Hello,

We make flying equipment for survey crews, rescue teams and small contractors, and sell it through dealers. They keep asking for a camera-piloted (FPV) quadcopter that carries a heavy load to places no vehicle reaches. Please design one in the 15-inch propeller class. We expect to sell 2,000 a year.

It has to carry 7 kg, slung underneath on two 25 mm webbing straps. With that load it should hover for at least 8 minutes and land with a fifth of the charge left. For gusts it needs a short burst of lift of at least 1.8 times its full take-off weight. Whatever holds the load and the pack must stand 2 g. The aircraft itself, without pack, may weigh 2.5 kg at most.

The pack is ours: eight lithium cells, 29.6 V, 16 Ah, up to 200 x 90 x 80 mm and 3 kg. Operators swap it in the field. Rate the supply for 3.2 kW. We will fit whichever connector you choose to our packs, but people push and pull on it with up to 80 N.

Our camera is 19 mm wide with M2 screws in its sides. It must tilt by hand from level to at least 35 degrees up. Our video transmitter has M2 threads on a 20 mm square and an SMA aerial socket. There is also a small 2.4 GHz receiver with a T-shaped aerial.

With the propellers off and the aerials left on, the aircraft must fit our case, 650 x 600 x 110 mm inside. Dealers have hand tools but no soldering bench, and they must be able to change a motor or a propeller. It flies in dry weather, up to 40 °C.

We can pay 450 euros per aircraft to build, without the pack, camera and radio gear. Dealers compete on price, so please hold to that.

Regards

**Design reasoning**

**What 7 kg asks of each rotor**

At the limits, take-off mass is 2.5 + 3 + 7 = 12.5 kg, so each rotor lifts 12.5 x 9.81 / 4 = 30.7 N in hover. The burst of 1.8 times needs 55 N. At 2 g each load strap pulls 7 x 9.81 x 2 / 2 = 69 N and the pack presses with 59 N. I design for 80 N and 60 N.

A 15-inch disc has 0.114 m², so ideal hover power is 30.7^1.5 / √(2 x 1.225 x 0.114) = 322 W. With 65% for the propeller and 85% for motor and controller, four rotors take about 2.3 kW, or 79 A. Four fifths of 16 Ah then lasts 9.7 minutes.

**Four discs in one case**

The motors stand 480 mm apart sideways and 434 mm lengthwise. The discs clear each other by 99 and 53 mm. A square of the same diagonal would also work, but leaves only about 77 mm sideways, where the video aerial passes between the rear discs. Folding arms would pack smaller, but fixed arms already fit the case, so hinges would only add cost and play.

The pack goes on top, between the discs. The corner of a centred 200 x 90 mm pack stays 37 mm from the nearest blade circle. Under the belly it would take the load's place. The case leaves only about 20 mm of height for fixed legs, too little for a load to hang between them, so the aircraft stands on its bolt heads.

**Flat plates, and what the price does to them**

The frame is routed from sheet: a 3 mm lower plate and a 3 mm clamp plate grip four 10 mm arms, and a 3 mm deck stands 20 mm above. A moulded shell would need large tools for 2,000 a year. Routing needs none, and one arm outline, turned over for two places, serves all four corners. Dealers stock one spare.

The 450 euros decide the sheet for plates, braces and cheeks: phenolic laminate instead of carbon laminate. It also lets radio through. The price is stiffness, and the arms can't pay it. The arm is 16 x 10 mm and reaches about 270 mm from the plates to the motor. At 62 N peak thrust it sees 62 x 264 / 267 mm³ = 61 MPa where it narrows to 16 mm, against roughly 100 MPa for a phenolic fabric grade. But in loaded hover a phenolic arm would bend 30.7 x 270³ / (3 x 7,000 x 1,333), or about 22 mm. With about 0.33 kg at the end it would bounce near 10 Hz, which would trouble the flight controller.

So the arms are carbon laminate, cut along the weave. At about 55,000 MPa the same outline bends 30.7 x 270³ / (3 x 55,000 x 1,333), or about 2.7 mm, and bounces near 29 Hz. Carbon blocks radio, but the arms run well clear of both aerials.

Two 3 mm dowels, 26.5 mm apart, aim each arm. Their 0.03 mm play lets the motor stray about 0.3 mm; bolts in 3.2 mm holes alone would allow over 3 mm. A 2.5 mm brace on each side ties front arm to rear arm against swinging. It does nothing against upward bending.

**Turning a 15-inch propeller without gears**

Each propeller sits directly on an outrunner with a 42 x 16 mm stator. At 380 rpm/V the motor gives 60 / (2π x 380) = 0.025 N m/A: 0.85 N m at the rated 34 A and 1.5 N m at 60 A. I estimate 35 N and 62 N of thrust there. Hover takes about 0.75 N m at 6,300 rpm. The peak needs some 9,000 rpm, which is 24 V plus 3 V lost in the winding. That leaves under 3 V of the pack's 29.6 V for its own sag at up to 240 A, so the buyer must give the pack's resistance and current limit before release. A gearbox would add wear for torque that the motor already has.

Two 6 x 15 x 5 mm bearings sit in an aluminium base, 23 mm from centre to centre. An end screw clamps both inner rings and a spacer against the shaft's collar, so thrust passes through metal. The bell cap is 7075 aluminium with nine spokes and open windows for air. These parts are turned at 8,000 sets a year, then milled where they aren't round.

The three-blade propellers are moulded in glass-filled nylon, one mould for each hand. Two of each hand are needed for their torques to cancel. Front left and rear right turn anticlockwise, the other two clockwise. Carbon blades would be stiffer, but four of them would strain the price.

**Carrying 108 A and shedding 18 W**

3.2 kW at 29.6 V is 108 A. A 90 A plug would be overrun, so I take a QS8, rated 110 A and 300 A for short peaks, with 8 AWG leads. A moulded hood screwed to the lower plate takes the 80 N, so the solder joints don't.

One four-channel speed controller, 62 x 96 mm, sits in the middle. Its bridges lose an estimated 18 W in loaded hover. Pads lead this into a finned aluminium plate that I put at 0.4 W/K: 18 / 0.4 = 45 K over the air. The flight controller sits above it on soft grommets.

Three 14 AWG leads run along each arm through a three-pole plug, so a motor comes off without soldering. An eight-wire harness joins the boards. Keyed leads of four and six wires serve camera, receiver and transmitter, and the transmitter's fits no 5 V socket.

**Camera and aerials**

Two 3 mm cheeks hold the camera by its side screws. A cross standoff ties them and stops the camera at level; it tilts up to 40 degrees.

The video aerial is about 180 mm long. Upright, it would not fit the case, so it runs rearward and rises at 22 degrees. A moulded TPU saddle grips its nut. The receiver's aerial lies under the transmitter's shelf.

**Building it and mending it**

The clamp plate gets its nuts, dowels, heat sink and short standoffs first and is stood on the standoffs. Arms drop onto the dowels, the lower plate follows, and twelve bolts go in. Braces, motors, boards, plug, tail and camera come next, then the deck with eight screws. Propellers go on last.

A propeller change takes one 10 mm spanner. A motor change takes the propeller nut, one cable tie, one plug and four screws. An arm is slower, because the lower plate must come off.

**Check against the brief**

- 7 kg payload: to be tested. Rated thrust of 4 x 35 N lifts 14.3 kg against 12.5 kg, and the carbon arms bend about 2.7 mm in hover, as worked out above. The 25 mm straps fit: their slots are 27 x 3 mm.
- 8 minutes' hover: to be tested; 9.7 estimated.
- Burst of 1.8: to be tested; 4 x 62 / 122.6 = 2.0 estimated, if the pack holds 27 V.
- 2 g on load and pack: to be tested. The lower plate sees 25 MPa and the deck 18 MPa. Each arm then carries about 61 N, which means some 60 MPa and 5.5 mm of bending.
- 2.5 kg: to be weighed. The specified mass is 2.37 kg: the pieces add up to 2.27 kg, and the wiring, mostly 3 m of motor lead, adds some 0.1 kg.
- Pack: met. Each strap uses about 350 of its 500 mm.
- 3.2 kW: to be tested. The plug is rated for 110 A against 108 A, but the leads and the board have yet to show their temperature.
- 80 N on the plug: to be tested; about 1 MPa on the hood's shoulders.
- Camera, transmitter and receiver: met, with 19 mm between the cheeks, M2 holes on a 20 mm square, and room for the SMA aerial and the receiver. Tilt: met, 0 to 40 degrees.
- Case: met, 560 x 530 x 88 mm with aerials on.
- Motor and propeller changes without soldering: met. Spare motors are sold with their plugs soldered on and a new cable tie.
- 40 °C: to be tested; the heat sink would reach about 85 °C. Boards and bearings are open to rain.
- 450 euros: not met yet, because no costing shows it. It decides the plates' laminate and the moulded propellers, but the arms need carbon.
- 2,000 a year: not shown yet. The processes suit it, but the machine time for 8,000 arms and 8,000 motor sets has to be worked out.

The frame's stiffness is the weak spot. The 2.7 mm counts the arms alone; the phenolic plates that grip them give as well, and I haven't worked out how much. Before release the aircraft must be flown with 7 kg. The whole aircraft must also be costed, and the extra cost of the carbon arms found in other pieces; the model has no such saving yet. There is also no main switch or main fuse: the radio disarms the motors and pulling the plug isolates the aircraft. Neither cuts a short in the leads or the board by itself, so this stays open: the buyer must say whether the packs have a fuse, or one must be added.

design.py (build123d, millimetres) builds the pieces and their assembly, and ends with product, the parts list, where each made piece names the folder of its shop programs. Its other words: bodies: what moves as one, the first standing still; joins: how the copies of a body hold; joints: a tree, each at 0 in the pose drawn; holds_by: the pair that keeps a setting, or hand, or load; stops: copies that meet at the end of a range; cables: drawn only; order: each copy with the way it comes from, and how far; show: about six seconds of the product at work; in_place: wound, tied or threaded where it sits; yearly: how many are made in a year; spec: the ratings, loads, sizes and flows of such a product; drives: what moves each axis; tools: tool points with their payload; balances: it walks, flies, swims or balances; tolerances: datums, sizes and fits that matter, by piece. Part 1 of 2:

FILE: design.py
"""Heavy-payload 15-inch FPV quadcopter. The nose points to -y, so the aircraft's left is +x."""

import math

from build123d import *


# Rotor axes: side in x and y, angle of the first blade and of the first spoke, turning sense from above
MOTOR_X, MOTOR_Y = 240, 217
ROTORS = {
    "front left": (1, -1, 88, 25, 1),
    "front right": (-1, -1, 89, 5, -1),
    "rear right": (-1, 1, 31.5, 15, 1),
    "rear left": (1, 1, 34, 15, -1),
}
ARM_LENGTH = math.hypot(MOTOR_X, MOTOR_Y)
ARM_ANGLE = math.degrees(math.atan2(MOTOR_Y, MOTOR_X))

# Screws: pitch, and the head's diameter, height and key
PITCH = {2: 0.4, 3: 0.5, 4: 0.7, 6: 1}
BUTTON_HEAD = {3: (5.7, 1.65, 2), 4: (7.6, 2.2, 2.5)}
CAP_HEAD = {2: (3.8, 2, 1.5), 3: (5.5, 3, 2.5)}
M2_CLEAR, M3_CLEAR, M4_CLEAR = 2.2, 3.2, 4.3
PRESS_NUT_HOLE, PRESS_NUT_D, PRESS_NUT_H = 4.2, 6.3, 1.5
DOWEL_D, DOWEL_PRESS, DOWEL_SLIP, DOWEL_CLEAR = 3, 2.97, 3.03, 3.1  # ISO 2338, and its holes in clamp plate, arm and lower plate

# Levels of the frame; it stands on its bolt heads
PLATE_T, ARM_T, BAY = 3, 10, 20
Z_LOWER = BUTTON_HEAD[3][1]
Z_ARM = Z_LOWER + PLATE_T
Z_ARM_TOP = Z_ARM + ARM_T
Z_BAY = Z_ARM_TOP + PLATE_T
Z_TOP = Z_BAY + BAY
Z_DECK = Z_TOP + PLATE_T
SHELF_POST = 12  # the transmitter's shelf stands this high over the receiver's antenna
Z_SHELF = Z_ARM + SHELF_POST
Z_VTX = Z_SHELF + PLATE_T

# Arm; its places are (along the arm from the centre, across it toward the y axis)
ARM_W, ROOT_W, PAD_W = 16, 22, 38
ROOT_END, FLARE_END = 46, 60
ROOT_TIP, ROOT_GAP = 9, 0.2  # the four roots meet at the centre
ARM_BOLTS = [(31, 6), (31, -6), (47, 0)]
ARM_DOWELS = [(12.5, 0), (39, 0)]  # they hold each arm as it is laid on, and aim it
MOTOR_SQUARE, PAD_HOLE = 25, 11  # M4 on a 25 mm square
STACK_SQUARE, STACK_ACCESS = 30.5, 7  # the standard 30.5 mm M3 board stack
LOBE_END = 54

# Side brace
BRACE_X, BRACE_W = 165, 8.5
BRACE_T = 2.5
BRACE_BOLTS = [(208, -2), (220, -2)]
BRACE_FOOT = (202, 226, -8.5, 4.5)

# Plates: the left half of each outline, as (x, y, corner radius)
TOP_OUTLINE = [(5, -152, 3), (10.5, -157.5, 2), (17.5, -157.5, 4), (23.5, -140, 10), (23.5, -117, 5), (26, -110, 5),
               (27, -101.5, 4), (30.5, -95.5, 4), (31, -86.5, 3), (41.5, -71, 4), (41.5, -15.5, 2), (38.5, -8.5, 2),
               (38.5, -0.5, 2), (41.5, 5, 2), (41.5, 57, 4), (20.5, 82, 5), (20.5, 119.5, 5), (9, 119.5, 4), (4, 115, 5)]
STRAP_SEAT, SLIT_EDGE = 31, 33.5  # the straps' slits lie between them
RAIL_SLOTS = [
    [(32.5, 62, 1.2), (38, 55.5, 2), (38, 13, 2), (SLIT_EDGE, 6.5, 1), (SLIT_EDGE, -0.5, 1.1), (STRAP_SEAT, -0.5, 1.1), (STRAP_SEAT, 26.5, 1.1), (32.5, 28, 1)],
    [(32, -75, 1.2), (37.5, -66, 2), (37.5, -20, 2), (SLIT_EDGE, -13, 1), (SLIT_EDGE, -6, 1.1), (STRAP_SEAT, -6, 1.1), (STRAP_SEAT, -33, 1.1), (32, -34.5, 1)],
]
SPINE_X, CLAMP_X, CLAMP_Y = 19, 26, 62
FLANK_X, FLANK_WINDOW_X, FLANK_WINDOW = 42.5, 34, (8, 22, 3)  # a bar ties the front arm's root to the rear one's
LOWER_NOSE = [(7, -150, 3), (10, -155.5, 3), (18.5, -155.5, 4), (21, -140, 10), (21, -108, 10), (SPINE_X, -100, 10)]
LOWER_TAIL = [(SPINE_X, 127, 8)]
SHELF_OUTLINE = [(SPINE_X, 109, 4), (SPINE_X, 140, 3), (23, 144, 3), (23, 153.5, 4), (11, 153.5, 2), (11, 144, 2)]  # forked over the receiver's antenna
SHORT_POSTS = [(17.5, 54.5), (13, -54.5)]
TAIL_POST, NOSE_POST = (13, 115), (15, -151)
SPARE_HOLES = [(13, -109)]
POST_D, POST_THREAD = 6, 8
LONG_POST = Z_TOP - Z_ARM
HEX_POST, HEX_POST_FLATS, HEX_POST_STUD = Z_TOP - Z_VTX, 5.5, 8
SLING_SLOTS, SLING_SLOT = (12, 50), (27, 3)  # for the payload's straps
TIE_SLOT = (3, 2.2)

# Camera cheeks and camera
CAMERA_W = 19  # the standard 19 mm micro camera seat
CHEEK_X = (CAMERA_W + PLATE_T) / 2
CHEEK_FRONT, CHEEK_REAR = -146, -113
TAB_Y, TAB_L, TAB_PLAY = (-120.5, -135.5), 7, 0.1
CHEEK_SQUEEZE = 0.1  # taller than the standoffs, so that the two plates clamp the cheeks
SLOT_RELIEF, TAB_RELIEF = 1.6, 2.2
CAMERA_Y, CAMERA_Z, CAMERA_TILT, CAMERA_MOST = -138, 19, 15, 40
CAMERA_BACK, CAMERA_FRONT, LENS_D, LENS_END = 7, 5, 14, 19
CROSS_POST = (5.5, (CAMERA_W + POST_D) / 2)  # from the pivot; it ties the cheeks and stops the camera level

# Battery seat
STRAP_W, STRAP_T, STRAP_Y = 25, 1.5, (13, -19.5)
STRAP_L = 500  # 350 round pack, pads and plate, and 150 folded back through the buckle
BUCKLE_L, BUCKLE_BAR = 10, 2
PAD_T, PADS = 3, [(32, 51), (31, -63.5)]  # the pads hold the pack above the screw heads
PAD_OUTLINE = [(0, 18.5, 3), (-8, 27, 2), (-10.5, 14, 3), (-5, 9, 3)]

# Motor 4216, 12 teeth and 14 magnets
BASE_D, BASE_T = 44, 6
BASE_WINDOW_R, BASE_WINDOW, LEAD_NOTCH = 16, (14, 6), 13
SHOULDER_D, TUBE_D, TUBE_TOP, TUBE_BORE = 23, 20, 31, 13
BEARING_ID, BEARING_RACE, BEARING_OD, BEARING_W = 6, 8.9, 15, 5  # 696
BEARING_Z = (3, TUBE_TOP - BEARING_W)
STATOR_D, STATOR_H, STATOR_Z, TEETH = 42, 16, 12, 12
YOKE_D, TOOTH_W, SHOE_T, SLOT_MOUTH, COIL_END = 25.6, 3.6, 1.3, 2, 3.5
GLUE_GAP, SHAFT_PRESS, RING_PRESS = 0.04, 0.03, 0.08
BEARING_SEAT = BEARING_OD - 0.01  # N7
JOURNAL = BEARING_ID - 0.01  # g6: the bell slides out by hand; the end screw clamps both inner rings and their spacer against the collar
SPACER_SQUEEZE, SPAN_BAND = 0.03, 0.02  # what the end screw takes off the spacer, and plus or minus on it and on each bearing's shoulder
SPACER_BORE, SPACER_D, SPACER_L = 6.1, 8, BEARING_Z[1] - BEARING_Z[0] - BEARING_W + SPACER_SQUEEZE
BELL_D, RING_BORE, RING_Z, RING_H = 50, 46, 10, 23  # the ring's wall carries the magnets' flux at under 1.7 T
MAGNETS, MAGNET_T, MAGNET_H, MAGNET_ARC = 14, 1.7, 17, 19
SPIGOT_L, SPIGOT_BORE = 4.5, 44.3
CAP_Z = RING_Z + RING_H - SPIGOT_L
COMB_L, NOTCH_ARC = 2.5, MAGNET_ARC + 0.5  # the spigot's teeth reach between the magnets and space them
CAP_CEILING, CAP_RIM, CAP_CROWN, PROP_Z, SEAT_D = 34.5, 38, 40, 41, 19
SPOKES, SPOKE_W, WINDOW_R, WINDOW_CORNER = 9, 2.2, (10.5, 22), 1.6
SHAFT_D, SHAFT_FOOT, SHAFT_TOP, THREAD_Z = 6, 3.5, 69, 52  # M6 x 1 propeller thread
COLLAR_D, CAP_BORE, END_THREAD, TIP_HOLE = 8.5, 7, 7.5, (2.5, 4)
LEAD_IN = 0.4

# Propeller 15 x 7. Rows: radius, leading edge, trailing edge, blade angle, thickness
PROP_R, BLADES, HUB_D, HUB_H, HUB_BORE = 190.5, 3, 22, 13, 6.1
BLADE_ROWS = [(5, 7, -7, 8, 5.4), (13, 8.5, -8, 16, 5.4), (22, 10.5, -9.5, 24, 5.5), (32, 12.5, -11.5, 28, 5.5),
              (44, 14.5, -13, 28, 5.4), (57, 16.5, -14.5, 27, 5.2), (71, 17.5, -15.5, 24.5, 4.9), (86, 17.5, -15, 21, 4.6),
              (101, 17, -13.5, 18, 4.2), (116, 15.5, -12, 15, 3.8), (131, 14, -10.5, 13, 3.4), (146, 12.5, -9, 11, 2.9),
              (161, 11, -7.5, 10, 2.5), (176, 9.5, -6.5, 9.5, 2.1), (191, 8, -5.5, 9, 1.7)]
BLADE_EDGE, CAMBER, RAKE = 1, 0.035, 7
TIP_OUTLINE = [(180, 10.5, 0), (PROP_R, 7.5, 8), (PROP_R, -5, 7), (180, -8, 0)]
HUB_BARREL, ROOT_BLEND = 0.3, 1.5
HUB_POCKETS, POCKET_D, POCKET_R, POCKET_DEPTH = 6, 4.5, 7, 10.5
DRAFT, SHUT_OFF = 1, 3  # of moulded walls, and of faces where the mould's halves shut on each other
PROP_WASHER = (6.4, 18, 1.6)  # ISO 7093 M6
PROP_NUT, PROP_NUT_FLANGE = (6, 10, 5.7, 9.1), (14.2, 1.1)  # DIN 6926 M6
END_WASHER = (3.2, 9, 0.8)  # ISO 7093 M3

# Boards on the stack
VOLTS, AMPS, PEAK_AMPS = 29.6, 34, 60  # the 8S pack, and each motor's rated and greatest current
BOARD_T, BOARD_HOLE, BOARD_CORNER = 1.6, 4.3, 3
ESC_W, ESC_L, FC_W, FC_L = 62, 96, 42, 58
GROMMET_D, GROMMET_BELOW, GROMMET_ABOVE = 6.4, 2.5, 1.5
Z_ESC = Z_BAY + PRESS_NUT_H + GROMMET_BELOW
Z_FC = Z_ESC + BOARD_T + GROMMET_ABOVE + GROMMET_BELOW
PHASE_PAD_X, PHASE_PAD_Y = 28.5, (14.5, 25.5, 36.5)
FET_X, FET_ROW = 22.7, 13.6  # each motor's three half bridges lie in a row beside its pads
CAN_Y, CAN_PITCH = 41, 11.5  # three capacitors hang under each end of the speed controller
BATTERY_PAD, BATTERY_LEAD_D = (CAN_PITCH / 2, CAN_Y), 6.5  # 8 AWG
HARNESS_X, CAMERA_SOCKET_X, RADIO_SOCKET_X, VIDEO_SOCKET_X = -5, 6, 6.5, -5
SOCKET_L, SOCKET_H, SOCKET_SETBACK, PLUG_OUT = 4.25, 2.9, 0.7, 2  # JST SH, 1 mm pitch
ESC_MOUTH, FC_MOUTH = ESC_L / 2 - SOCKET_SETBACK, FC_L / 2 - SOCKET_SETBACK

# Heat sink under the speed controller
SINK_L, SINK_T, SINK_BAR = 144, 2, 59
SINK_FIN_X, SINK_FIN_T, SINK_FIN_H, SINK_FIN_Y = (22.5, 26, 29.5), 1.2, 15, ESC_L / 2 + 1.5
SINK_EAR_X, SINK_NUT_HOLE = 20.5, 6.6
CAN_WINDOW, LEAD_GAP = (35, 13, 2), 27  # through heat sink and clamp plate, for the capacitors and the battery's leads
THERMAL_PAD, THERMAL_PAD_T = (7, 38, 1), 1.2  # squeezed to 1 by the transistors
SHORT_POST = BAY - SINK_T

# Motor leads; places along the arm
LEAD_D, MR60_PITCH = 3.5, 5.5
MR60_AT, MR60_L, MR60_SHEATH, MR60_WAIST, SHEATH_L = 88, 34, (19.5, 8.5), (18, 7.5), 11
SLEEVE_AT, SLEEVE_L, BOOT_AT, BOOT_L, SLEEVE_WALL = 110, 92, 280, 18, 0.5
BOWED_ROTOR, BOW_ANGLE, SIDE_TIED_ROTOR = "rear left", 5.5, "rear right"
TIE_W, TIE_T, TIE_HEAD, TIE_STUB = 2.5, 1, (4.7, 5, 3.6), 5

# Battery plug, QS8, on edge under its hood; x counts from the aircraft's middle
PLUG_Y, PLUG_T, PLUG_H, PLUG_PITCH = 90, 14, 28, 14
PLUG_BACK, PLUG_SHOULDER, PLUG_MOUTH, PLUG_CAP_T = -18.5, -6.5, 13.5, 17
PLUG_LEAD_X, PLUG_LEAD_IN = (PLUG_BACK + PLUG_SHOULDER) / 2, 4
HOOD_WALL, HOOD_PLAY, HOOD_END, HOOD_DRAFT = 2, 0.1, 7.5, 0.5
LEAD_LAND = (12, 4, 26)  # width, depth and height of the land round the leads' slot
EAR_X, EAR_SPAN, EAR_W, EAR_T = -3, 29, 10, 3.5

# Tail
RECEIVER_AT, RECEIVER_SIZE = (10.5, 105.5), (16, 11, 3.5)
VTX_Y, VTX_W, VTX_L, VTX_SQUARE = 130.5, 41, 24, 20  # the standard 20 mm M2 pattern
VTX_FOOT, VTX_CASE, VTX_H, FINS, FIN_PITCH = 2, 7, 11.5, 6, 5
VTX_MOUTH = VTX_Y - VTX_L / 2 + 0.5
SMA_D, SMA_PITCH, SMA_Z, SMA_L, SMA_IN = 6.35, 0.706, 7.5, 6, 5.5  # SMA, 1/4-36
SMA_FLATS, SMA_NUT_L, SMA_BOOT_D = 8, 7.5, 5.5
ANTENNA_Y = VTX_Y + VTX_L / 2 + SMA_L - SMA_IN
STEM_D, STEM_RUN, STEM_BEND, STEM_RISE, STEM_L = 3, 31, 30, 22, 124  # so flat that the cap clears the discs however it is turned
MOUNT_Y, MOUNT_X, MOUNT_W, MOUNT_H = 148.5, 18, 10, 7.5
SADDLE_W, SADDLE_H = 22, 14.5
NUT_GRIP, BOOT_GRIP = SMA_FLATS - 0.2, SMA_BOOT_D - 0.5
MOUNT_POCKETS = [(14.6, 12), (25.4, 5.5)]  # span and depth
DIPOLE_Y, DIPOLE_L, DIPOLE_DROP = 148, 58, 1
STALK_W, STALK_Y, STALK_TIE_Y = 4, 114, (116, 122.5)

UP = (Align.CENTER, Align.CENTER, Align.MIN)
DOWN = (Align.CENTER, Align.CENTER, Align.MAX)


def rounded(corners):
    """A polygon of (x, y, corner radius)."""
    points, ends = [Vector(x, y) for x, y, _ in corners], []
    with BuildSketch() as shape:
        with BuildLine():
            for k, (point, (_, _, radius)) in enumerate(zip(points, corners)):
                come, go = (point - points[k - 1]).normalized(), (points[(k + 1) % len(points)] - point).normalized()
                reach = radius * math.tan(math.radians(come.get_angle(go)) / 2)
                ends.append((point - come * reach, point + go * reach))
                if radius:
                    TangentArc(*ends[k], tangent=come)
            for k in range(len(ends)):
                Line(ends[k - 1][1], ends[k][0])
        make_face()
    return shape.sketch


def profile(points):
    """A half section of (radius, height), to revolve about z."""
    with BuildSketch(Plane.XZ) as section:
        Polygon(*points, align=None)
    return section.sketch


def left_and_right(points):
    return points + [(-x, *rest) for x, *rest in reversed(points)]


def front_and_rear(points):
    return points + [(x, -y, *rest) for x, y, *rest in reversed(points)]


def turned(x, y, angle):
    a = math.radians(angle)
    return x * math.cos(a) - y * math.sin(a), x * math.sin(a) + y * math.cos(a)


def on_arm(along, across):
    """A place on the rear left arm, in the frame's x and y."""
    return turned(along, across, ARM_ANGLE)


def square(side):
    return left_and_right(front_and_rear([(side / 2, side / 2)]))


ARM_BOLT_PLACES = left_and_right(front_and_rear([on_arm(*bolt) for bolt in ARM_BOLTS]))
DOWEL_PLACES = left_and_right(front_and_rear([on_arm(*dowel) for dowel in ARM_DOWELS]))
BRACE_BOLT_PLACES = front_and_rear([on_arm(*bolt) for bolt in BRACE_BOLTS])
MOUNT_PLACES = left_and_right([(MOUNT_X, MOUNT_Y)])
EAR_PLACES = [(EAR_X, PLUG_Y + side * EAR_SPAN / 2) for side in (1, -1)]
SINK_NUT_PLACES = [(x, y) for x, y in ARM_BOLT_PLACES + square(STACK_SQUARE) if abs(x) < ESC_W / 2]
VTX_PLACES = [(x, VTX_Y + y) for x, y in square(VTX_SQUARE)]


# ---------------------------------------------------------------- laminate frame

def make_arm():
    sin, cos = math.sin(math.radians(ARM_ANGLE)), math.cos(math.radians(ARM_ANGLE))
    meeting = [(ROOT_GAP, ROOT_W / 2 / cos), (ROOT_GAP, ROOT_TIP), (ROOT_TIP, ROOT_GAP), (ROOT_W / 2 / sin, ROOT_GAP)]
    root = [(*turned(x, y, -ARM_ANGLE), 1) for x, y in meeting]
    flare = (PAD_W - ARM_W) / 2
    side = [(ROOT_END, -ROOT_W / 2, 10), (FLARE_END, -ARM_W / 2, 10), (ARM_LENGTH - 14 - flare, -ARM_W / 2, 6),
            (ARM_LENGTH - 14, -PAD_W / 2, 6), (ARM_LENGTH + PAD_W / 2, -PAD_W / 2, 7)]
    with BuildPart() as arm:
        extrude(rounded(root + front_and_rear(side)), ARM_T)
        with Locations(*ARM_BOLTS, *BRACE_BOLTS):
            Hole(M3_CLEAR / 2)
        with Locations(*ARM_DOWELS):
            Hole(DOWEL_SLIP / 2)
        with Locations(turned(STACK_SQUARE / 2, STACK_SQUARE / 2, -ARM_ANGLE)):
            Hole(STACK_ACCESS / 2)
        with Locations((ARM_LENGTH, 0)):
            Hole(PAD_HOLE / 2)
            with Locations(*square(MOTOR_SQUARE)):
                Hole(M4_CLEAR / 2)
    return arm.part


def make_brace():
    near, far, outer, inner = BRACE_FOOT
    slope = math.tan(math.radians(ARM_ANGLE))
    heel = on_arm(far, outer)
    edge = [(x, heel[1] + (x - heel[0]) * slope) for x in (BRACE_X + BRACE_W / 2, BRACE_X - BRACE_W / 2)]
    end = [(*edge[0], 2), (*heel, 1.5), (*on_arm(far, inner), 4), (*on_arm(near, inner), 4), (*on_arm(near, outer), 1.5), (*edge[1], 2)]
    with BuildPart() as brace:
        extrude(rounded([(x - BRACE_X, y, r) for x, y, r in front_and_rear(end)]), BRACE_T)
        with Locations(*[(x - BRACE_X, y) for x, y in BRACE_BOLT_PLACES]):
            Hole(PRESS_NUT_HOLE / 2)
    return brace.part


def beside_root(x, side):
    """Where the rear left root's inner (1) or outer (-1) side has that x."""
    return x, x * math.tan(math.radians(ARM_ANGLE)) + side * ROOT_W / 2 / math.cos(math.radians(ARM_ANGLE))


def lobes(*inner):
    """The plates' edge round the roots of the two left arms, from the front to the rear; inner leads from a lobe's end to the spine."""
    rear = [(*beside_root(FLANK_X, -1), 6), (*on_arm(LOBE_END, -ARM_W / 2 - 1), 3), *inner]
    return [(x, -y, r) for x, y, r in reversed(rear)] + rear


def flank_windows():
    with BuildSketch() as windows:
        with Locations(*left_and_right([(FLANK_WINDOW_X, 0)])):
            RectangleRounded(*FLANK_WINDOW)
    return windows.sketch


def tab_slots():
    """Slots for the cheeks' tabs, relieved at both ends."""
    with BuildSketch() as slots:
        with Locations(*left_and_right([(CHEEK_X, y) for y in TAB_Y])):
            Rectangle(PLATE_T + TAB_PLAY, TAB_L + TAB_PLAY - SLOT_RELIEF)
            with GridLocations(0, TAB_L + TAB_PLAY - SLOT_RELIEF, 1, 2):
                SlotCenterToCenter(PLATE_T + TAB_PLAY, SLOT_RELIEF)
    return slots.sketch


def make_lower_plate():
    middle = lobes((*on_arm(LOBE_END, ARM_W / 2 + 1), 3), (*on_arm(ROOT_END, ROOT_W / 2), 3), (*beside_root(SPINE_X, 1), 2))
    with BuildPart() as plate:
        extrude(rounded(left_and_right(LOWER_NOSE + middle + LOWER_TAIL)), PLATE_T)
        with BuildSketch():
            with Locations(*left_and_right(front_and_rear([SLING_SLOTS]))):
                SlotOverall(*SLING_SLOT, rotation=90)
            with Locations(*[(0, y) for y in STALK_TIE_Y]):
                with GridLocations(STALK_W + TIE_SLOT[1], 0, 2, 1):
                    SlotCenterToCenter(*TIE_SLOT, rotation=90)
        extrude(amount=PLATE_T, mode=Mode.SUBTRACT)
        extrude(flank_windows(), PLATE_T, mode=Mode.SUBTRACT)
        extrude(tab_slots(), PLATE_T, mode=Mode.SUBTRACT)
        with Locations(*ARM_BOLT_PLACES, *left_and_right([TAIL_POST, NOSE_POST])):
            Hole(M3_CLEAR / 2)
        with Locations(*DOWEL_PLACES):
            Hole(DOWEL_CLEAR / 2)
        with Locations(*square(STACK_SQUARE)):
            Hole(STACK_ACCESS / 2)
        with Locations(*EAR_PLACES):
            Hole(PRESS_NUT_HOLE / 2)
    return plate.part


def make_tail_plate():
    with BuildPart() as plate:
        extrude(rounded(left_and_right(SHELF_OUTLINE)), PLATE_T)
        with Locations(*left_and_right([TAIL_POST])):
            Hole(M3_CLEAR / 2)
        with Locations(*VTX_PLACES):
            Hole(M2_CLEAR / 2)
        with Locations(*MOUNT_PLACES):
            Hole(PRESS_NUT_HOLE / 2)
    return plate.part


def front_can_window():
    with BuildSketch() as window:
        with Locations((0, -CAN_Y)):
            RectangleRounded(*CAN_WINDOW)
    return window.sketch


def rear_can_window(edge_y):
    """The left half of the rear capacitors' window, which opens to the rear edge for the battery's leads."""
    width, length, corner = CAN_WINDOW
    near, far = CAN_Y - length / 2, CAN_Y + length / 2
    return [(LEAD_GAP / 2, edge_y, corner), (LEAD_GAP / 2, far, 1.5), (width / 2, far, corner), (width / 2, near, corner)]


def make_clamp_plate():
    middle = lobes((CLAMP_X, (LOBE_END - turned(CLAMP_X, 0, ARM_ANGLE)[0]) / math.sin(math.radians(ARM_ANGLE)), 6))
    with BuildPart() as plate:
        extrude(rounded(left_and_right([(CLAMP_X, -CLAMP_Y, 5), *middle, (CLAMP_X, CLAMP_Y, 5), *rear_can_window(CLAMP_Y)])), PLATE_T)
        extrude(front_can_window(), PLATE_T, mode=Mode.SUBTRACT)
        extrude(flank_windows(), PLATE_T, mode=Mode.SUBTRACT)
        with Locations(*ARM_BOLT_PLACES, *square(STACK_SQUARE)):
            Hole(PRESS_NUT_HOLE / 2)
        with Locations(*DOWEL_PLACES):
            Hole(DOWEL_PRESS / 2)
        with Locations(*left_and_right(SHORT_POSTS)):
            Hole(M3_CLEAR / 2)
    return plate.part


def make_top_plate():
    with BuildPart() as plate:
        extrude(rounded(left_and_right(TOP_OUTLINE)), PLATE_T)
        for slot in RAIL_SLOTS:
            for side in (1, -1):
                extrude(rounded([(side * x, y, r) for x, y, r in slot]), PLATE_T, mode=Mode.SUBTRACT)
        extrude(tab_slots(), PLATE_T, mode=Mode.SUBTRACT)
        with Locations(*left_and_right([*SHORT_POSTS, TAIL_POST, NOSE_POST, *SPARE_HOLES])):
            Hole(M3_CLEAR / 2)
    return plate.part


def make_cheek():
    """Drawn flat about the camera's pivot: x runs toward the tail, y up."""
    front, rear = CHEEK_FRONT - CAMERA_Y, CHEEK_REAR - CAMERA_Y
    low, high = Z_ARM - CAMERA_Z - CHEEK_SQUEEZE / 2, Z_TOP - CAMERA_Z + CHEEK_SQUEEZE / 2
    with BuildPart() as cheek:
        extrude(rounded([(front, low, 1), (rear, low, 1), (rear, high, 1), (front, high, 1), (front + 3, 2, 20)]), PLATE_T)
        with BuildSketch():
            with Locations(*[(y - CAMERA_Y, (low + high) / 2) for y in TAB_Y]):
                RectangleRounded(TAB_L, LONG_POST + 2 * PLATE_T, 0.5)
        extrude(amount=PLATE_T)
        with BuildSketch():
            with Locations(*[(y - CAMERA_Y, level) for y in TAB_Y for level in (low, high)]):
                with GridLocations(TAB_L + TAB_RELIEF, 0, 2, 1):
                    Circle(TAB_RELIEF / 2)
            with Locations((rear - 9, (low + high) / 2 - 1)):
                RectangleRounded(9, 19, 3)  # window
        extrude(amount=PLATE_T, mode=Mode.SUBTRACT)
        Hole(M2_CLEAR / 2)
        with Locations(CROSS_POST):
            Hole(M3_CLEAR / 2)
    return cheek.part


def make_standoff(length):
    r, core = POST_D / 2, 1.5
    with BuildPart() as post:
        revolve(profile([(core, 0.3), (core + 0.3, 0), (r - 0.2, 0), (r, 0.2), (r, length - 0.2), (r - 0.2, length),
                         (core + 0.3, length), (core, length - 0.3)]), Axis.Z)
    return post.part


def make_long_standoff():
    r, core, drill, middle = POST_D / 2, 1.5, 1.25, LONG_POST / 2
    with BuildPart() as post:
        revolve(profile([(0, middle), (0, POST_THREAD + 2.75), (drill, POST_THREAD + 2), (drill, POST_THREAD), (core, POST_THREAD),
                         (core, 0.2), (core + 0.2, 0), (r - 0.2, 0), (r, 0.2), (r, middle)]), Axis.Z)
        mirror(about=Plane.XY.offset(middle))
    return post.part


def make_hex_standoff():
    with BuildPart() as post:
        with BuildSketch():
            RegularPolygon(HEX_POST_FLATS / 2, 6, major_radius=False)
        extrude(amount=HEX_POST)
        Cylinder(1.5, HEX_POST_STUD, align=DOWN)
        chamfer(post.edges().sort_by(Axis.Z)[0], 0.3)
        with Locations((0, 0, HEX_POST)):
            Hole(1.5, POST_THREAD)
    return post.part


def make_dowel():
    with BuildPart() as dowel:
        Cylinder(DOWEL_D / 2, Z_BAY - Z_LOWER, align=UP)
        chamfer(dowel.edges().filter_by(GeomType.CIRCLE), 0.3)
    return dowel.part


def make_battery_pad():
    with BuildPart() as pad:
        extrude(rounded(front_and_rear(PAD_OUTLINE)), PAD_T)
    return pad.part


def make_strap():
    buckle_z = -PLATE_T / 2 - STRAP_T - BUCKLE_BAR / 2
    with BuildPart() as strap:
        with BuildSketch(Plane.XZ):
            RectangleRounded(2 * (STRAP_SEAT + STRAP_T), PLATE_T + 2 * STRAP_T, STRAP_T)
            Rectangle(2 * STRAP_SEAT, PLATE_T, mode=Mode.SUBTRACT)
        extrude(amount=STRAP_W / 2, both=True)
        with BuildSketch(Plane.XY.offset(buckle_z)):  # the buckle, sewn to one end
            with Locations((BUCKLE_L / 2 - STRAP_SEAT, 0)):
                RectangleRounded(BUCKLE_L, STRAP_W + 1 + 2 * BUCKLE_BAR, BUCKLE_BAR)
                Rectangle(BUCKLE_L - 2 * BUCKLE_BAR, STRAP_W + 1, mode=Mode.SUBTRACT)
        extrude(amount=BUCKLE_BAR / 2, both=True)
    return strap.part


# ---------------------------------------------------------------- motor

def make_motor_base():
    seat, bore, tube, c = BEARING_SEAT / 2, TUBE_BORE / 2, TUBE_D / 2, LEAD_IN
    lower, upper = BEARING_Z[0] + BEARING_W, BEARING_Z[1]
    with BuildPart() as base:
        revolve(profile([(seat + c, 0), (BASE_D / 2 - c, 0), (BASE_D / 2, c), (BASE_D / 2, BASE_T - c), (BASE_D / 2 - c, BASE_T),
                         (SHOULDER_D / 2, BASE_T), (SHOULDER_D / 2, STATOR_Z), (tube, STATOR_Z), (tube, TUBE_TOP - c), (tube - c, TUBE_TOP),
                         (seat + c, TUBE_TOP), (seat, TUBE_TOP - c), (seat, upper), (bore, upper), (bore, lower), (seat, lower), (seat, c)]), Axis.Z)
        with BuildSketch():
            with PolarLocations(BASE_WINDOW_R, 3, start_angle=-90, angular_range=270):
                SlotOverall(*BASE_WINDOW, rotation=90)
            with Locations((BASE_WINDOW[1] / 2 - BASE_WINDOW_R - BASE_D / 4, 0)):
                RectangleRounded(BASE_D / 2, LEAD_NOTCH, 3)
        extrude(amount=BASE_T, mode=Mode.SUBTRACT)
        with Locations(*square(MOTOR_SQUARE)):
            Hole(2)
    return base.part


def make_stator_core():
    with BuildPart() as core:
        with BuildSketch():
            Circle(STATOR_D / 2)
            Circle(STATOR_D / 2 - SHOE_T, mode=Mode.SUBTRACT)
            with PolarLocations(STATOR_D / 2, TEETH, start_angle=180 / TEETH):
                Rectangle(4 * SHOE_T, SLOT_MOUTH, mode=Mode.SUBTRACT)
            with PolarLocations((STATOR_D - SHOE_T) / 4, TEETH):
                Rectangle((STATOR_D - SHOE_T) / 2, TOOTH_W)
            Circle(YOKE_D / 2)
            Circle((TUBE_D + GLUE_GAP) / 2, mode=Mode.SUBTRACT)
        extrude(amount=STATOR_H)
    return core.part


def make_stator_winding():
    """Twelve coils, and under them the ring of links that the three leads are soldered to."""
    inner, outer = YOKE_D / 2 + 0.3, STATOR_D / 2 - SHOE_T - 0.6
    with BuildPart() as coil:
        for r in (inner, outer):
            width = 2 * r * math.tan(math.pi / TEETH) - 0.6
            with BuildSketch(Plane.YZ.offset(r)):
                with Locations((0, STATOR_H / 2)):
                    RectangleRounded(width, STATOR_H + 2 * COIL_END, 0.4 * width)
        loft()
        Box(STATOR_D, TOOTH_W, STATOR_H, align=UP, mode=Mode.SUBTRACT)
    with BuildPart() as winding:
        revolve(profile([(inner + 1, -COIL_END - 1), (outer - 1, -COIL_END - 1), (outer - 1, -COIL_END + 0.5), (inner + 1, -COIL_END + 0.5)]), Axis.Z)
        with PolarLocations(0, TEETH):
            add(coil.part)
    return winding.part


def make_magnet_ring():
    inner, outer = RING_BORE / 2, BELL_D / 2
    with BuildPart() as ring:
        revolve(profile([(inner, 0), (outer, 0), (outer, RING_H - 0.2), (outer - 0.2, RING_H), (inner + 0.3, RING_H), (inner, RING_H - 0.3)]), Axis.Z)
    return ring.part


def make_magnet():
    back = (RING_BORE - GLUE_GAP) / 2
    with BuildPart() as magnet:
        revolve(profile([(back - MAGNET_T, 0), (back, 0), (back, MAGNET_H), (back - MAGNET_T, MAGNET_H)]).rotate(Axis.Z, -MAGNET_ARC / 2), Axis.Z, MAGNET_ARC)
    return magnet.part


def bell_window():
    """The opening between the first spoke, which lies along x, and the next."""
    with BuildSketch() as window:
        Circle(WINDOW_R[1])
        Circle(WINDOW_R[0], mode=Mode.SUBTRACT)
        apex = turned(SPOKE_W / 2 / math.sin(math.pi / SPOKES), 0, 180 / SPOKES)
        with Locations(apex):
            Polygon((0, 0), (BELL_D, 0), turned(BELL_D, 0, 360 / SPOKES), align=None, mode=Mode.INTERSECT)
        fillet(window.vertices(), WINDOW_CORNER)
    return window.sketch


def make_bell_cap():  # the finished bell is spun and balanced with epoxy putty under its rim
    bore, spigot, rim, tip, c = CAP_BORE / 2, (RING_BORE + RING_PRESS) / 2, BELL_D / 2, CAP_Z - COMB_L, 0.3
    with BuildPart() as cap:
        revolve(profile([(bore + c, CAP_CEILING), (SPIGOT_BORE / 2, CAP_CEILING), (SPIGOT_BORE / 2, tip), (spigot - c, tip), (spigot, tip + c),
                         (spigot, CAP_Z + SPIGOT_L), (rim, CAP_Z + SPIGOT_L), (rim, CAP_RIM - 1), (rim - 1, CAP_RIM), (SEAT_D / 2, CAP_CROWN),
                         (SEAT_D / 2, PROP_Z), (bore, PROP_Z), (bore, CAP_CEILING + c)]), Axis.Z)
        with BuildSketch():
            with PolarLocations(0, SPOKES):
                add(bell_window())
        extrude(amount=PROP_Z, mode=Mode.SUBTRACT)
        with BuildSketch(Plane.XY.offset(tip)):
            with PolarLocations(0, MAGNETS):
                Polygon(*[turned(r, 0, side * NOTCH_ARC / 2) for r, side in ((WINDOW_R[0], -1), (rim, -1), (rim, 1), (WINDOW_R[0], 1))], align=None)
        extrude(amount=COMB_L, mode=Mode.SUBTRACT)
    return cap.part


def make_motor_shaft():
    r, journal, seat, collar = SHAFT_D / 2, JOURNAL / 2, (CAP_BORE + SHAFT_PRESS) / 2, COLLAR_D / 2
    tapped, tip_r, tip_floor = SHAFT_FOOT + END_THREAD, TIP_HOLE[0] / 2, SHAFT_TOP - TIP_HOLE[1]
    with BuildPart() as shaft:
        revolve(profile([(0, tapped + 2.75), (1.25, tapped + 2), (1.25, tapped), (1.5, tapped), (1.5, SHAFT_FOOT + 0.3), (1.8, SHAFT_FOOT),
                         (journal - 0.3, SHAFT_FOOT), (journal, SHAFT_FOOT + 0.3), (journal, TUBE_TOP), (collar, TUBE_TOP), (collar, CAP_CEILING),
                         (seat, CAP_CEILING), (seat, PROP_Z - 1), (r, PROP_Z - 0.5), (r, SHAFT_TOP - 0.7), (r - 0.7, SHAFT_TOP),
                         (tip_r + 0.25, SHAFT_TOP), (tip_r, SHAFT_TOP - 0.25), (tip_r, tip_floor), (0, tip_floor - 0.75)]), Axis.Z)
    return shaft.part


def make_ring(bore, outside, height):
    with BuildPart() as ring:
        Cylinder(outside / 2, height, align=UP)
        Hole(bore / 2)
    return ring.part


def make_bearing_outer():
    with BuildPart() as ring:
        Cylinder(BEARING_OD / 2, BEARING_W, align=UP)
        chamfer(ring.edges().filter_by(GeomType.CIRCLE), 0.3)
        Hole(BEARING_RACE / 2 + 0.1)
    return ring.part


def make_bearing_spacer():
    with BuildPart() as spacer:
        Cylinder(SPACER_D / 2, SPACER_L, align=UP)
        with Locations((0, 0, SPACER_L)):
            CounterSinkHole(SPACER_BORE / 2, SPACER_BORE / 2 + 0.3, counter_sink_angle=90)
    return spacer.part


# ---------------------------------------------------------------- propeller

def blade_line(row, s, face=0):
    """A point of a blade's section, from the trailing edge (s = 0) to the leading edge (s = 1): on the camber line, or the upper (1) or lower (-1) face."""
    r, lead, trail, angle, thick = row
    y, slope = trail + s * (lead - trail), math.tan(math.radians(angle))
    z = HUB_H / 2 + RAKE * (r / PROP_R) ** 2 + y * slope + CAMBER * (lead - trail) * 4 * s * (1 - s)
    belly = math.sin(math.pi * s ** 1.5) ** 0.8 if 0 < s < 1 else 0
    return y, z + face * (BLADE_EDGE + (thick - BLADE_EDGE) * belly) / 2


def make_propeller_ccw():
    stations = [k / 10 for k in range(11)]
    with BuildPart() as blade:
        for row in BLADE_ROWS:
            upper, lower = ([blade_line(row, s, face) for s in stations] for face in (1, -1))
            with BuildSketch(Plane.YZ.offset(row[0])):
                with BuildLine():
                    Spline(*lower)
                    Line(lower[-1], upper[-1])
                    Spline(*upper[::-1])
                    Line(upper[0], lower[0])
                make_face()
        loft()
        extrude(rounded([(0, HUB_D, 0), (170, HUB_D, 0), *TIP_OUTLINE, (170, -HUB_D, 0), (0, -HUB_D, 0)]), 2 * HUB_H, both=True, mode=Mode.INTERSECT)
    r = HUB_D / 2
    with BuildPart() as propeller:
        with BuildSketch(Plane.XZ.rotated((0, 0, 180 / BLADES))):
            with BuildLine():
                wall = ThreePointArc((r - HUB_BARREL, 0), (r, HUB_H / 2), (r - HUB_BARREL, HUB_H))
                Polyline(wall @ 1, (0, HUB_H), (0, 0), wall @ 0)
            make_face()
        revolve(axis=Axis.Z)
        with PolarLocations(0, BLADES):
            add(blade.part)
        roots = propeller.edges().filter_by(GeomType.BSPLINE).filter_by(lambda edge: all(math.hypot((edge @ s).X, (edge @ s).Y) < r + 0.1 for s in (0, 0.5, 1)))
        fillet(roots, ROOT_BLEND)
        with BuildSketch():
            with PolarLocations(POCKET_R, HUB_POCKETS, start_angle=180 / HUB_POCKETS):
                Circle(POCKET_D / 2)
        extrude(amount=POCKET_DEPTH, taper=DRAFT, mode=Mode.SUBTRACT)
        fillet(propeller.edges().filter_by(GeomType.CIRCLE).filter_by_position(Axis.Z, POCKET_DEPTH - 0.1, POCKET_DEPTH + 0.1), 0.8)
        Hole(HUB_BORE / 2)
    return propeller.part


def make_propeller_cw():
    with BuildPart() as propeller:
        add(make_propeller_ccw())
        mirror(about=Plane.XZ, mode=Mode.REPLACE)
    return propeller.part


# ---------------------------------------------------------------- electrics

def make_board(width, length):
    with BuildPart() as board:
        with BuildSketch():
            RectangleRounded(width, length, BOARD_CORNER)
            with Locations(*square(STACK_SQUARE)):
                Circle(BOARD_HOLE / 2, mode=Mode.SUBTRACT)
        extrude(amount=BOARD_T)
    return board.part


def make_speed_controller():
    return make_board(ESC_W, ESC_L)


def make_flight_controller():
    return make_board(FC_W, FC_L)


def sink_section():
    """The extruded section, as (x, z, corner radius): a base with three fins along each edge."""
    half, top = SINK_FIN_T / 2, SINK_T + SINK_FIN_H
    fins = [corner for x in reversed(SINK_FIN_X) for corner in ((x + half, SINK_T, 0.4), (x + half, top, 0.5), (x - half, top, 0.5), (x - half, SINK_T, 0.4))]
    return left_and_right([(ESC_W / 2, 0, 0.4), (ESC_W / 2, SINK_T, 0.4), *fins])


def sink_plan(edge_x, end_y):
    """The base from above, cut back between the fins at both ends."""
    side = front_and_rear([(SINK_EAR_X, -SINK_BAR, 3), (SINK_EAR_X, -end_y, 0), (edge_x, -end_y, 0)])
    return rounded(left_and_right(side + rear_can_window(SINK_BAR)))


def make_heat_sink():
    with BuildPart() as sink:
        with BuildSketch(Plane.XZ):
            add(rounded(sink_section()))
        extrude(amount=SINK_L / 2, both=True)
        with Locations((0, 0, SINK_T)):
            Box(ESC_W, 2 * SINK_FIN_Y, SINK_FIN_H, align=UP, mode=Mode.SUBTRACT)
        extrude(sink_plan(ESC_W, SINK_L), BAY, both=True, mode=Mode.INTERSECT)
        extrude(front_can_window(), SINK_T, mode=Mode.SUBTRACT)
        with Locations(*SINK_NUT_PLACES):
            Hole(SINK_NUT_HOLE / 2)
        with Locations(*left_and_right(SHORT_POSTS)):
            Hole(M3_CLEAR / 2)
    return sink.part


def make_thermal_pad():
    with BuildPart() as pad:
        with BuildSketch():
            RectangleRounded(*THERMAL_PAD)
        extrude(amount=THERMAL_PAD_T)
    return pad.part


def make_grommet():
    r, waist, top = GROMMET_D / 2, BOARD_HOLE / 2, BOARD_T + GROMMET_ABOVE
    with BuildPart() as grommet:
        revolve(profile([(1.55, -GROMMET_BELOW), (r, -GROMMET_BELOW), (r, 0), (waist, 0), (waist, BOARD_T), (r, BOARD_T), (r - 0.4, top), (1.55, top)]), Axis.Z)
    return grommet.part


def make_socket(pins):
    """JST SH side-entry socket: its mouth lies at y = 0 and faces -y."""
    with BuildPart() as socket:
        Box(pins + 2, SOCKET_L, SOCKET_H, align=(Align.CENTER, Align.MIN, Align.MIN))
        with Locations((0, 0, SOCKET_H / 2 + 0.2)):
            Box(pins + 0.6, 3, 1.8, align=(Align.CENTER, Align.MIN, Align.CENTER), mode=Mode.SUBTRACT)
    return socket.part


def make_plug(pins):
    with BuildPart() as plug:
        with Locations((0, 0, SOCKET_H / 2 + 0.2)):
            Box(pins + 0.6, 3, 1.8, align=(Align.CENTER, Align.MIN, Align.CENTER))
            Box(pins + 2, PLUG_OUT, 2.4, align=(Align.CENTER, Align.MAX, Align.CENTER))
    return plug.part


def make_battery_plug():
    """QS8 male plug, keyed by its chamfered side; its mouth faces +x, and a potted cap covers the solder cups."""
    pins = [(PLUG_H + side * PLUG_PITCH) / 2 for side in (1, -1)]
    with BuildPart() as plug:
        with BuildSketch(Plane.YZ.offset(PLUG_MOUTH)) as section:
            Rectangle(PLUG_T, PLUG_H, align=(Align.CENTER, Align.MIN))
            chamfer(section.vertices().group_by(Axis.Y)[-1], 3)
        extrude(amount=PLUG_SHOULDER - PLUG_MOUTH)
        extrude(offset(section.sketch, -1.2, mode=Mode.PRIVATE), 14, dir=(-1, 0, 0), mode=Mode.SUBTRACT)
        with BuildSketch(Plane.YZ.offset(PLUG_SHOULDER)):
            with Locations(*[(0, z) for z in pins]):
                Circle(4)
        extrude(amount=PLUG_MOUTH - PLUG_SHOULDER - 2)
        with BuildSketch():
            with Locations((PLUG_LEAD_X, 0)):
                RectangleRounded(PLUG_SHOULDER - PLUG_BACK, PLUG_CAP_T, 1)
        extrude(amount=PLUG_H)
        fillet(plug.edges().group_by(Axis.Z)[-1].filter_by_position(Axis.X, PLUG_BACK - 1, PLUG_SHOULDER - 0.1), 0.8)
        with BuildSketch(Plane.XZ.offset(PLUG_CAP_T / 2)):
            with Locations(*[(PLUG_LEAD_X, z) for z in pins]):
                Circle(BATTERY_LEAD_D / 2 + 0.1)
        extrude(amount=-PLUG_LEAD_IN, mode=Mode.SUBTRACT)
    return plug.part


def round_the_plug(gap, end_x, inside_corner, outside_corner):
    """A line that keeps a gap from the plug's cap and body, as far as end_x."""
    cap, body = PLUG_CAP_T / 2 + gap, PLUG_T / 2 + gap
    return rounded(front_and_rear([(PLUG_BACK - gap, -cap, outside_corner), (PLUG_SHOULDER + gap, -cap, inside_corner), (PLUG_SHOULDER + gap, -body, 0), (end_x, -body, 0)]))


def hood_body():
    """The holder's outside: the hood, whose mouth leans back, the leaning land for the leads' slot and the two ears."""
    gap = HOOD_PLAY + PLUG_H * math.tan(math.radians(HOOD_DRAFT)) + HOOD_WALL
    width, depth, height = LEAD_LAND
    with BuildPart() as hood:
        extrude(round_the_plug(gap, HOOD_END + 1, 1.2, 2.5), PLUG_H + HOOD_WALL, taper=HOOD_DRAFT)
        split(bisect_by=Plane.YZ.offset(HOOD_END).rotated((0, -SHUT_OFF, 0)), keep=Keep.BOTTOM)
        fillet(hood.edges().group_by(Axis.Z)[-1], 0.8)
        with BuildSketch():
            with Locations((PLUG_LEAD_X, -PLUG_CAP_T / 2 - gap)):
                RectangleRounded(width, depth, 1.6)
        extrude(amount=height, taper=SHUT_OFF)
        with BuildSketch():
            with Locations((EAR_X, 0)):
                SlotCenterToCenter(EAR_SPAN, EAR_W, rotation=90)
        extrude(amount=EAR_T, taper=DRAFT)
    return hood.part


def hood_hollows():
    """The pocket, whose back wall and shoulders take the push and the pull, the slot for the leads and the screw holes."""
    lean, slot = PLUG_H * math.tan(math.radians(HOOD_DRAFT)), BATTERY_LEAD_D / 2 + 0.4
    with BuildPart() as hollows:
        extrude(round_the_plug(HOOD_PLAY + lean, HOOD_END + 2, 0.6, 1), PLUG_H, taper=HOOD_DRAFT)
        fillet(hollows.edges().group_by(Axis.Z)[-1], 0.3)
        with BuildSketch(Plane.XZ):
            with Locations((PLUG_LEAD_X, 0)):
                add(rounded(left_and_right([(slot + 0.5, 0, 0), (slot, (PLUG_H + PLUG_PITCH) / 2 + slot, slot - 0.2)])))
        extrude(amount=PLUG_CAP_T / 2 + HOOD_WALL + LEAD_LAND[1])
        with Locations(*[(x, y - PLUG_Y) for x, y in EAR_PLACES]):
            Cone(M3_CLEAR / 2 + 0.1, M3_CLEAR / 2, EAR_T, align=UP)
    return hollows.part


def make_plug_holder():
    with BuildPart() as holder:
        add(hood_body())
        add(hood_hollows(), mode=Mode.SUBTRACT)
    return holder.part

def make_mr60():
    """One half of an Amass MR60 three-pole plug, from its mating face at x = 0."""
    with BuildPart() as half:
        with BuildSketch(Plane.YZ.offset(0.6)):
            RectangleRounded(*MR60_WAIST, 3)
        extrude(amount=MR60_L / 2 - SHEATH_L - 0.6)
        with BuildSketch(Plane.YZ.offset(MR60_L / 2)):
            RectangleRounded(*MR60_SHEATH, 2.5)
        extrude(amount=-SHEATH_L)
        chamfer(half.faces().sort_by(Axis.X)[-1].edges(), 0.6)
        with Locations(*[((MR60_L - SHEATH_L) / 2 + 1, 0, side * MR60_SHEATH[1] / 2) for side in (1, -1)]):
            with GridLocations(SHEATH_L / 5, 0, 3, 1):
                Box(0.6, MR60_SHEATH[0] - 6, 0.6, mode=Mode.SUBTRACT)  # finger grooves
        with BuildSketch(Plane.YZ):
            with GridLocations(MR60_PITCH, 0, 3, 1):
                Circle(2.3)
        extrude(amount=0.6)
        with BuildSketch(Plane.YZ.offset(MR60_L / 2)):
            with GridLocations(MR60_PITCH, 0, 3, 1):
                Circle(LEAD_D / 2 + 0.2)
        extrude(amount=-3, mode=Mode.SUBTRACT)
    return half.part


def make_sleeve(length):
    """Heat-shrink sleeve over three leads that lie side by side."""
    with BuildPart() as sleeve:
        with BuildSketch(Plane.YZ):
            SlotCenterToCenter(2 * LEAD_D + 0.6, LEAD_D + 0.1 + 2 * SLEEVE_WALL)
            SlotCenterToCenter(2 * LEAD_D + 0.6, LEAD_D + 0.1, mode=Mode.SUBTRACT)
        extrude(amount=length)
    return sleeve.part


def make_tie(half_bundle, head, stub=0):
    """A cable tie drawn round a bundle that runs along z, with its tail cut off to a stub."""
    with BuildPart() as tie:
        with BuildSketch() as band:
            bundle = add(rounded(left_and_right(half_bundle)))
            offset(amount=TIE_T)
            with Locations(head):
                Rectangle(TIE_T, TIE_HEAD[2] + stub, align=(Align.CENTER, Align.MIN))
            add(bundle, mode=Mode.SUBTRACT)
        extrude(amount=TIE_W / 2, both=True)
        with Locations(head):
            Box(TIE_HEAD[1], TIE_HEAD[2], TIE_HEAD[0], align=(Align.CENTER, Align.MIN, Align.CENTER))
    return tie.part


def arm_bundle():
    x, top = MR60_WAIST[0] / 2, (MR60_SHEATH[1] + MR60_WAIST[1]) / 2
    return [(ARM_W / 2, -ARM_T, 0), (x, 0, 0), (x, top, 3)]


def make_arm_tie():
    return make_tie(arm_bundle(), Location((ARM_W / 4, -ARM_T), 180))


def make_side_tie():
    return make_tie(arm_bundle(), Location((MR60_WAIST[0] / 2, 2.5), -90), TIE_STUB)


def make_antenna_tie():
    return make_tie([(STALK_W / 2, -PLATE_T, 0), (STALK_W / 2, STALK_W, 1)], Location((0, STALK_W)))


def make_receiver():
    with BuildPart() as receiver:
        Box(*RECEIVER_SIZE, align=UP)
        fillet(receiver.edges().group_by(Axis.Z)[-1], 1)
    return receiver.part


def make_dipole():
    """T dipole: the rod lies along x, and its moulded stalk runs toward -y."""
    with BuildPart() as dipole:
        with BuildSketch(Plane.XZ):
            RectangleRounded(STALK_W, STALK_W, 1, align=(Align.CENTER, Align.MIN))
        extrude(amount=DIPOLE_Y - STALK_Y)
        with BuildSketch(Plane.XY.offset(STALK_W)):
            RectangleRounded(10, STALK_W, 1)
        extrude(amount=-STALK_W - DIPOLE_DROP - 1.5)
        with Locations((0, 0, -DIPOLE_DROP)):
            Cylinder(0.8, DIPOLE_L, rotation=(0, 90, 0))
    return dipole.part


def make_transmitter():
    with BuildPart() as unit:
        with BuildSketch(Plane.XY.offset(VTX_FOOT)):
            RectangleRounded(VTX_W, VTX_L, 2)
        extrude(amount=VTX_CASE - VTX_FOOT)
        with Locations((0, 0, VTX_CASE)):
            with GridLocations(FIN_PITCH, 0, FINS, 1):
                Box(1.4, VTX_L - 2, VTX_H - VTX_CASE, align=UP)
            with Locations((0, -VTX_L / 2)):
                Box(2 * FIN_PITCH, 2 * SOCKET_L + 3, VTX_H, align=UP, mode=Mode.SUBTRACT)  # room for the socket
            with GridLocations(VTX_W - 7, VTX_L - 7, 2, 2):
                Cylinder(2, 1.4, align=UP)  # heads of the heat sink's screws
        with BuildSketch(Plane.XY.offset(VTX_CASE + 1.4)):
            with GridLocations(VTX_W - 7, VTX_L - 7, 2, 2):
                RegularPolygon(0.75, 6, major_radius=False)
        extrude(amount=-1, mode=Mode.SUBTRACT)
        with Locations(*square(VTX_SQUARE)):
            Cylinder(1.9, VTX_FOOT, align=UP)
            Cylinder(1, 4.5, align=UP, mode=Mode.SUBTRACT)
        with BuildSketch(Plane.XZ.offset(2 - VTX_L / 2)):
            with Locations((0, SMA_Z)):
                Circle(SMA_D / 2)
        extrude(amount=-SMA_L - 2)
    return unit.part


def make_antenna():
    """5.8 GHz antenna: SMA nut, boot, semi-rigid stem and cap. It starts along +y."""
    foot = Plane.XZ.rotated((0, 0, 180))
    with BuildPart() as antenna:
        with BuildLine(Plane.YZ) as stem:
            Line((10, 0), (STEM_RUN, 0))
            bend = JernArc((STEM_RUN, 0), (1, 0), STEM_BEND, STEM_RISE)
            PolarLine(bend @ 1, STEM_L, STEM_RISE)
        with BuildSketch(foot.offset(10)):
            Circle(STEM_D / 2)
        sweep(path=stem.line)
        with BuildSketch(foot):
            RegularPolygon(SMA_FLATS / 2, 6, major_radius=False, rotation=30)
        extrude(amount=SMA_NUT_L)
        with BuildSketch():
            r = SMA_BOOT_D / 2
            Polygon((0, SMA_NUT_L), (r, SMA_NUT_L), (r, 20), (r - 0.5, 20.5), (r - 0.6, 28), (0, 28), align=None)
        revolve(axis=Axis.Y)
        with BuildSketch(foot):
            Circle(SMA_D / 2)
        extrude(amount=SMA_IN, mode=Mode.SUBTRACT)
        rise = Vector(0, *turned(1, 0, STEM_RISE))
        neck = stem.vertices().sort_by(Axis.Z)[-1].center()
        with BuildSketch(Plane(neck, x_dir=(1, 0, 0), z_dir=Vector(1, 0, 0).cross(rise))):
            add(rounded([(0, 0, 0), (3, 0, 0.4), (3, 2, 0), (2.4, 2, 0), (2.4, 3.5, 0), (8.2, 4.5, 1), (7.3, 16.5, 1.5), (0, 16.5, 0)]))
        revolve(axis=Axis(neck, rise))
    return antenna.part


def antenna_saddle():
    """The mount's outer body."""
    with BuildPart() as saddle:
        with BuildSketch():
            SlotCenterToCenter(2 * MOUNT_X, MOUNT_W)
        extrude(amount=MOUNT_H, taper=DRAFT)
        with BuildSketch(Plane.XY.offset(MOUNT_H)):
            RectangleRounded(SADDLE_W, MOUNT_W - 0.8, 1)
        extrude(amount=SADDLE_H - MOUNT_H, taper=DRAFT)
        fillet(saddle.edges().group_by(Axis.Z)[-1], 0.8)
        with BuildSketch(Plane.XY.offset(SADDLE_H)):
            RectangleRounded(SADDLE_W - 4, MOUNT_W - 5, 1)
        extrude(amount=-0.5, taper=10, mode=Mode.SUBTRACT)  # sunk panel
    return saddle.part


def saddle_hollows():
    """The arch that grips the nut's flats, the collar that squeezes the boot, the pockets beside them and the screw holes."""
    flat, boot, corner = NUT_GRIP / 2, BOOT_GRIP / 2, SMA_FLATS / math.sqrt(3)
    flat_lean, boot_lean = (height * math.tan(math.radians(SHUT_OFF)) for height in (corner / 2, boot))
    with BuildPart() as hollows:
        step = Plane.XZ.offset(MOUNT_Y - ANTENNA_Y - SMA_NUT_L - 0.3)
        with BuildSketch(step):
            Polygon(*left_and_right([(flat + 0.5, 0), (flat + flat_lean, SMA_Z - corner / 2), (flat - flat_lean, SMA_Z + corner / 2), (0.3, SMA_Z + corner)]), align=None)
        extrude(amount=SMA_NUT_L + 1)
        with BuildSketch(step):
            add(rounded(left_and_right([(boot + 0.5, 0, 0), (boot + boot_lean, SMA_Z - boot, 0), (boot - boot_lean, SMA_Z + boot, boot - 0.2)])))
        extrude(amount=-MOUNT_W / 2)
        for span, depth in MOUNT_POCKETS:
            with BuildSketch():
                with GridLocations(span, 0, 2, 1):
                    RectangleRounded(2.6, MOUNT_W - 4.4, 1)
            extrude(amount=depth, taper=DRAFT)
        with GridLocations(2 * MOUNT_X, 0, 2, 1):
            Cone(M3_CLEAR / 2 + 0.15, M3_CLEAR / 2, MOUNT_H, align=UP)
    return hollows.part


def make_antenna_mount():
    with BuildPart() as mount:
        add(antenna_saddle())
        add(saddle_hollows(), mode=Mode.SUBTRACT)
    return mount.part


def make_camera():
    """Micro camera with an M12 lens, about its side screws; it looks along -y."""
    with BuildPart() as camera:
        with BuildSketch(Plane.XZ.offset(-CAMERA_BACK)):
            RectangleRounded(CAMERA_W, CAMERA_W, 2.5)
        extrude(amount=CAMERA_BACK + CAMERA_FRONT)
        chamfer(camera.faces().sort_by(Axis.Y)[0].edges(), 1.5)
        with BuildSketch():
            r = LENS_D / 2
            Polygon((0, -CAMERA_FRONT), (r, -CAMERA_FRONT), (r, -9), (6, -9), (6, -13), (r, -14), (r, 0.5 - LENS_END), (r - 0.5, -LENS_END),
                    (r - 1.5, -LENS_END), (r - 2.5, 1.5 - LENS_END), (0, 1.5 - LENS_END), align=None)
        revolve(axis=Axis.Y)
        with BuildSketch(Plane.YZ.offset(CAMERA_W / 2), Plane.YZ.reverse().offset(CAMERA_W / 2)):
            Circle(1)
        extrude(amount=-4, mode=Mode.SUBTRACT)
    return camera.part


def make_lens():
    with BuildPart() as lens:
        with BuildSketch():
            with BuildLine():
                rim = Polyline((0, -LENS_END), (0, 1.5 - LENS_END), (LENS_D / 2 - 2.5, 1.5 - LENS_END))
                TangentArc(rim @ 0, rim @ 1, tangent=(1, 0))
            make_face()
        revolve(axis=Axis.Y)
    return lens.part


# ---------------------------------------------------------------- fasteners

def make_screw(d, length, head, dome):
    across, high, key = head
    r, tip = d / 2, 0.12 * d
    with BuildPart() as screw:
        with BuildSketch(Plane.XZ):
            with BuildLine():
                lip = 0.15 * high if dome else 0.9 * high
                crown = (0.58 * key + 0.1 if dome else across / 2 - 0.1 * high, high)
                Polyline(crown, (0, high), (0, -length), (r - tip, -length), (r, tip - length), (r, 0), (across / 2, 0), (across / 2, lip))
                if dome:
                    RadiusArc((across / 2, lip), crown, -0.55 * across)
                else:
                    Line((across / 2, lip), crown)
            make_face()
        revolve(axis=Axis.Z)
        with BuildSketch(Plane.XY.offset(high)):
            RegularPolygon(key / 2, 6, major_radius=False)
        extrude(amount=-0.6 * high, mode=Mode.SUBTRACT)
    return screw.part


def make_button_screw(d, length):
    return make_screw(d, length, BUTTON_HEAD[d], dome=True)


def make_cap_screw(d, length):
    return make_screw(d, length, CAP_HEAD[d], dome=False)


def make_pan_screw(length):
    """ISO 7045 M2."""
    with BuildPart() as screw:
        revolve(profile([(0, -length), (0.75, -length), (1, 0.25 - length), (1, 0), (2, 0), (2, 0.7), (1.2, 1.6), (0, 1.6)]), Axis.Z)
        with Locations((0, 0, 1.6)):
            with PolarLocations(0, 2, angular_range=180):
                Box(2, 0.5, 1, align=DOWN, mode=Mode.SUBTRACT)
    return screw.part


def make_locknut(d, flats, hexagon, height, flange=None):
    corner = flats / math.sqrt(3)
    with BuildPart() as nut:
        with BuildSketch():
            RegularPolygon(flats / 2, 6, major_radius=False)
        extrude(amount=height)
        revolve(profile([(d / 2, 0), (flats / 2, 0), (corner + 0.01, 0.12 * hexagon), (corner + 0.01, 0.88 * hexagon), (0.49 * flats, hexagon),
                         (0.47 * flats, hexagon), (0.4 * flats, height), (d / 2, height)]), Axis.Z, mode=Mode.INTERSECT)
        if flange:
            across, edge = flange
            revolve(profile([(d / 2, 0), (across / 2, 0), (across / 2, edge), (d / 2, 2.3 * edge)]), Axis.Z)
    return nut.part


def make_press_nut():
    with BuildPart() as nut:
        Cylinder(PRESS_NUT_D / 2, PRESS_NUT_H, align=UP)
        Cylinder(PRESS_NUT_HOLE / 2, 0.9, align=DOWN)
        Hole(1.5)
    return nut.part


# ---------------------------------------------------------------- places

FLIP = Rot(180, 0, 0)
SIDES = [rotor[:2] for rotor in ROTORS.values()]
Z_LEAD = Z_ARM_TOP + MR60_SHEATH[1] / 2
Z_BOOT = Z_ARM_TOP + LEAD_D / 2 + 0.05 + SLEEVE_WALL
Z_END_WASHER = BEARING_Z[0] - END_WASHER[2]


def heading(sx, sy):
    return math.degrees(math.atan2(sy * MOTOR_Y, sx * MOTOR_X))


def along_arm(sx, sy, distance, z):
    return Rot(0, 0, heading(sx, sy)) * Pos(distance, 0, z)


def bow(name):
    """How far the sleeve on that arm swings aside."""
    return BOW_ANGLE if name == BOWED_ROTOR else 0


def from_above(places, z):
    return [Pos(x, y, z) for x, y in places]


def from_below(places, z):
    return [Pos(x, y, z) * FLIP for x, y in places]


ARMS = [along_arm(sx, sy, 0, Z_ARM) if sx == sy else along_arm(sx, sy, 0, Z_ARM_TOP) * FLIP for sx, sy in SIDES]
MOTORS = [along_arm(sx, sy, ARM_LENGTH, Z_ARM_TOP) for sx, sy in SIDES]
BELLS = [Pos(sx * MOTOR_X, sy * MOTOR_Y, Z_ARM_TOP) * Rot(0, 0, spoke) for sx, sy, _, spoke, _ in ROTORS.values()]
PROPELLERS = [(sense, Pos(sx * MOTOR_X, sy * MOTOR_Y, Z_ARM_TOP + PROP_Z) * Rot(0, 0, blade)) for sx, sy, blade, _, sense in ROTORS.values()]
ARM_TIES = {name: along_arm(*side, MR60_AT, Z_ARM_TOP) * Rot(90, -90, 0) for name, side in zip(ROTORS, SIDES)}
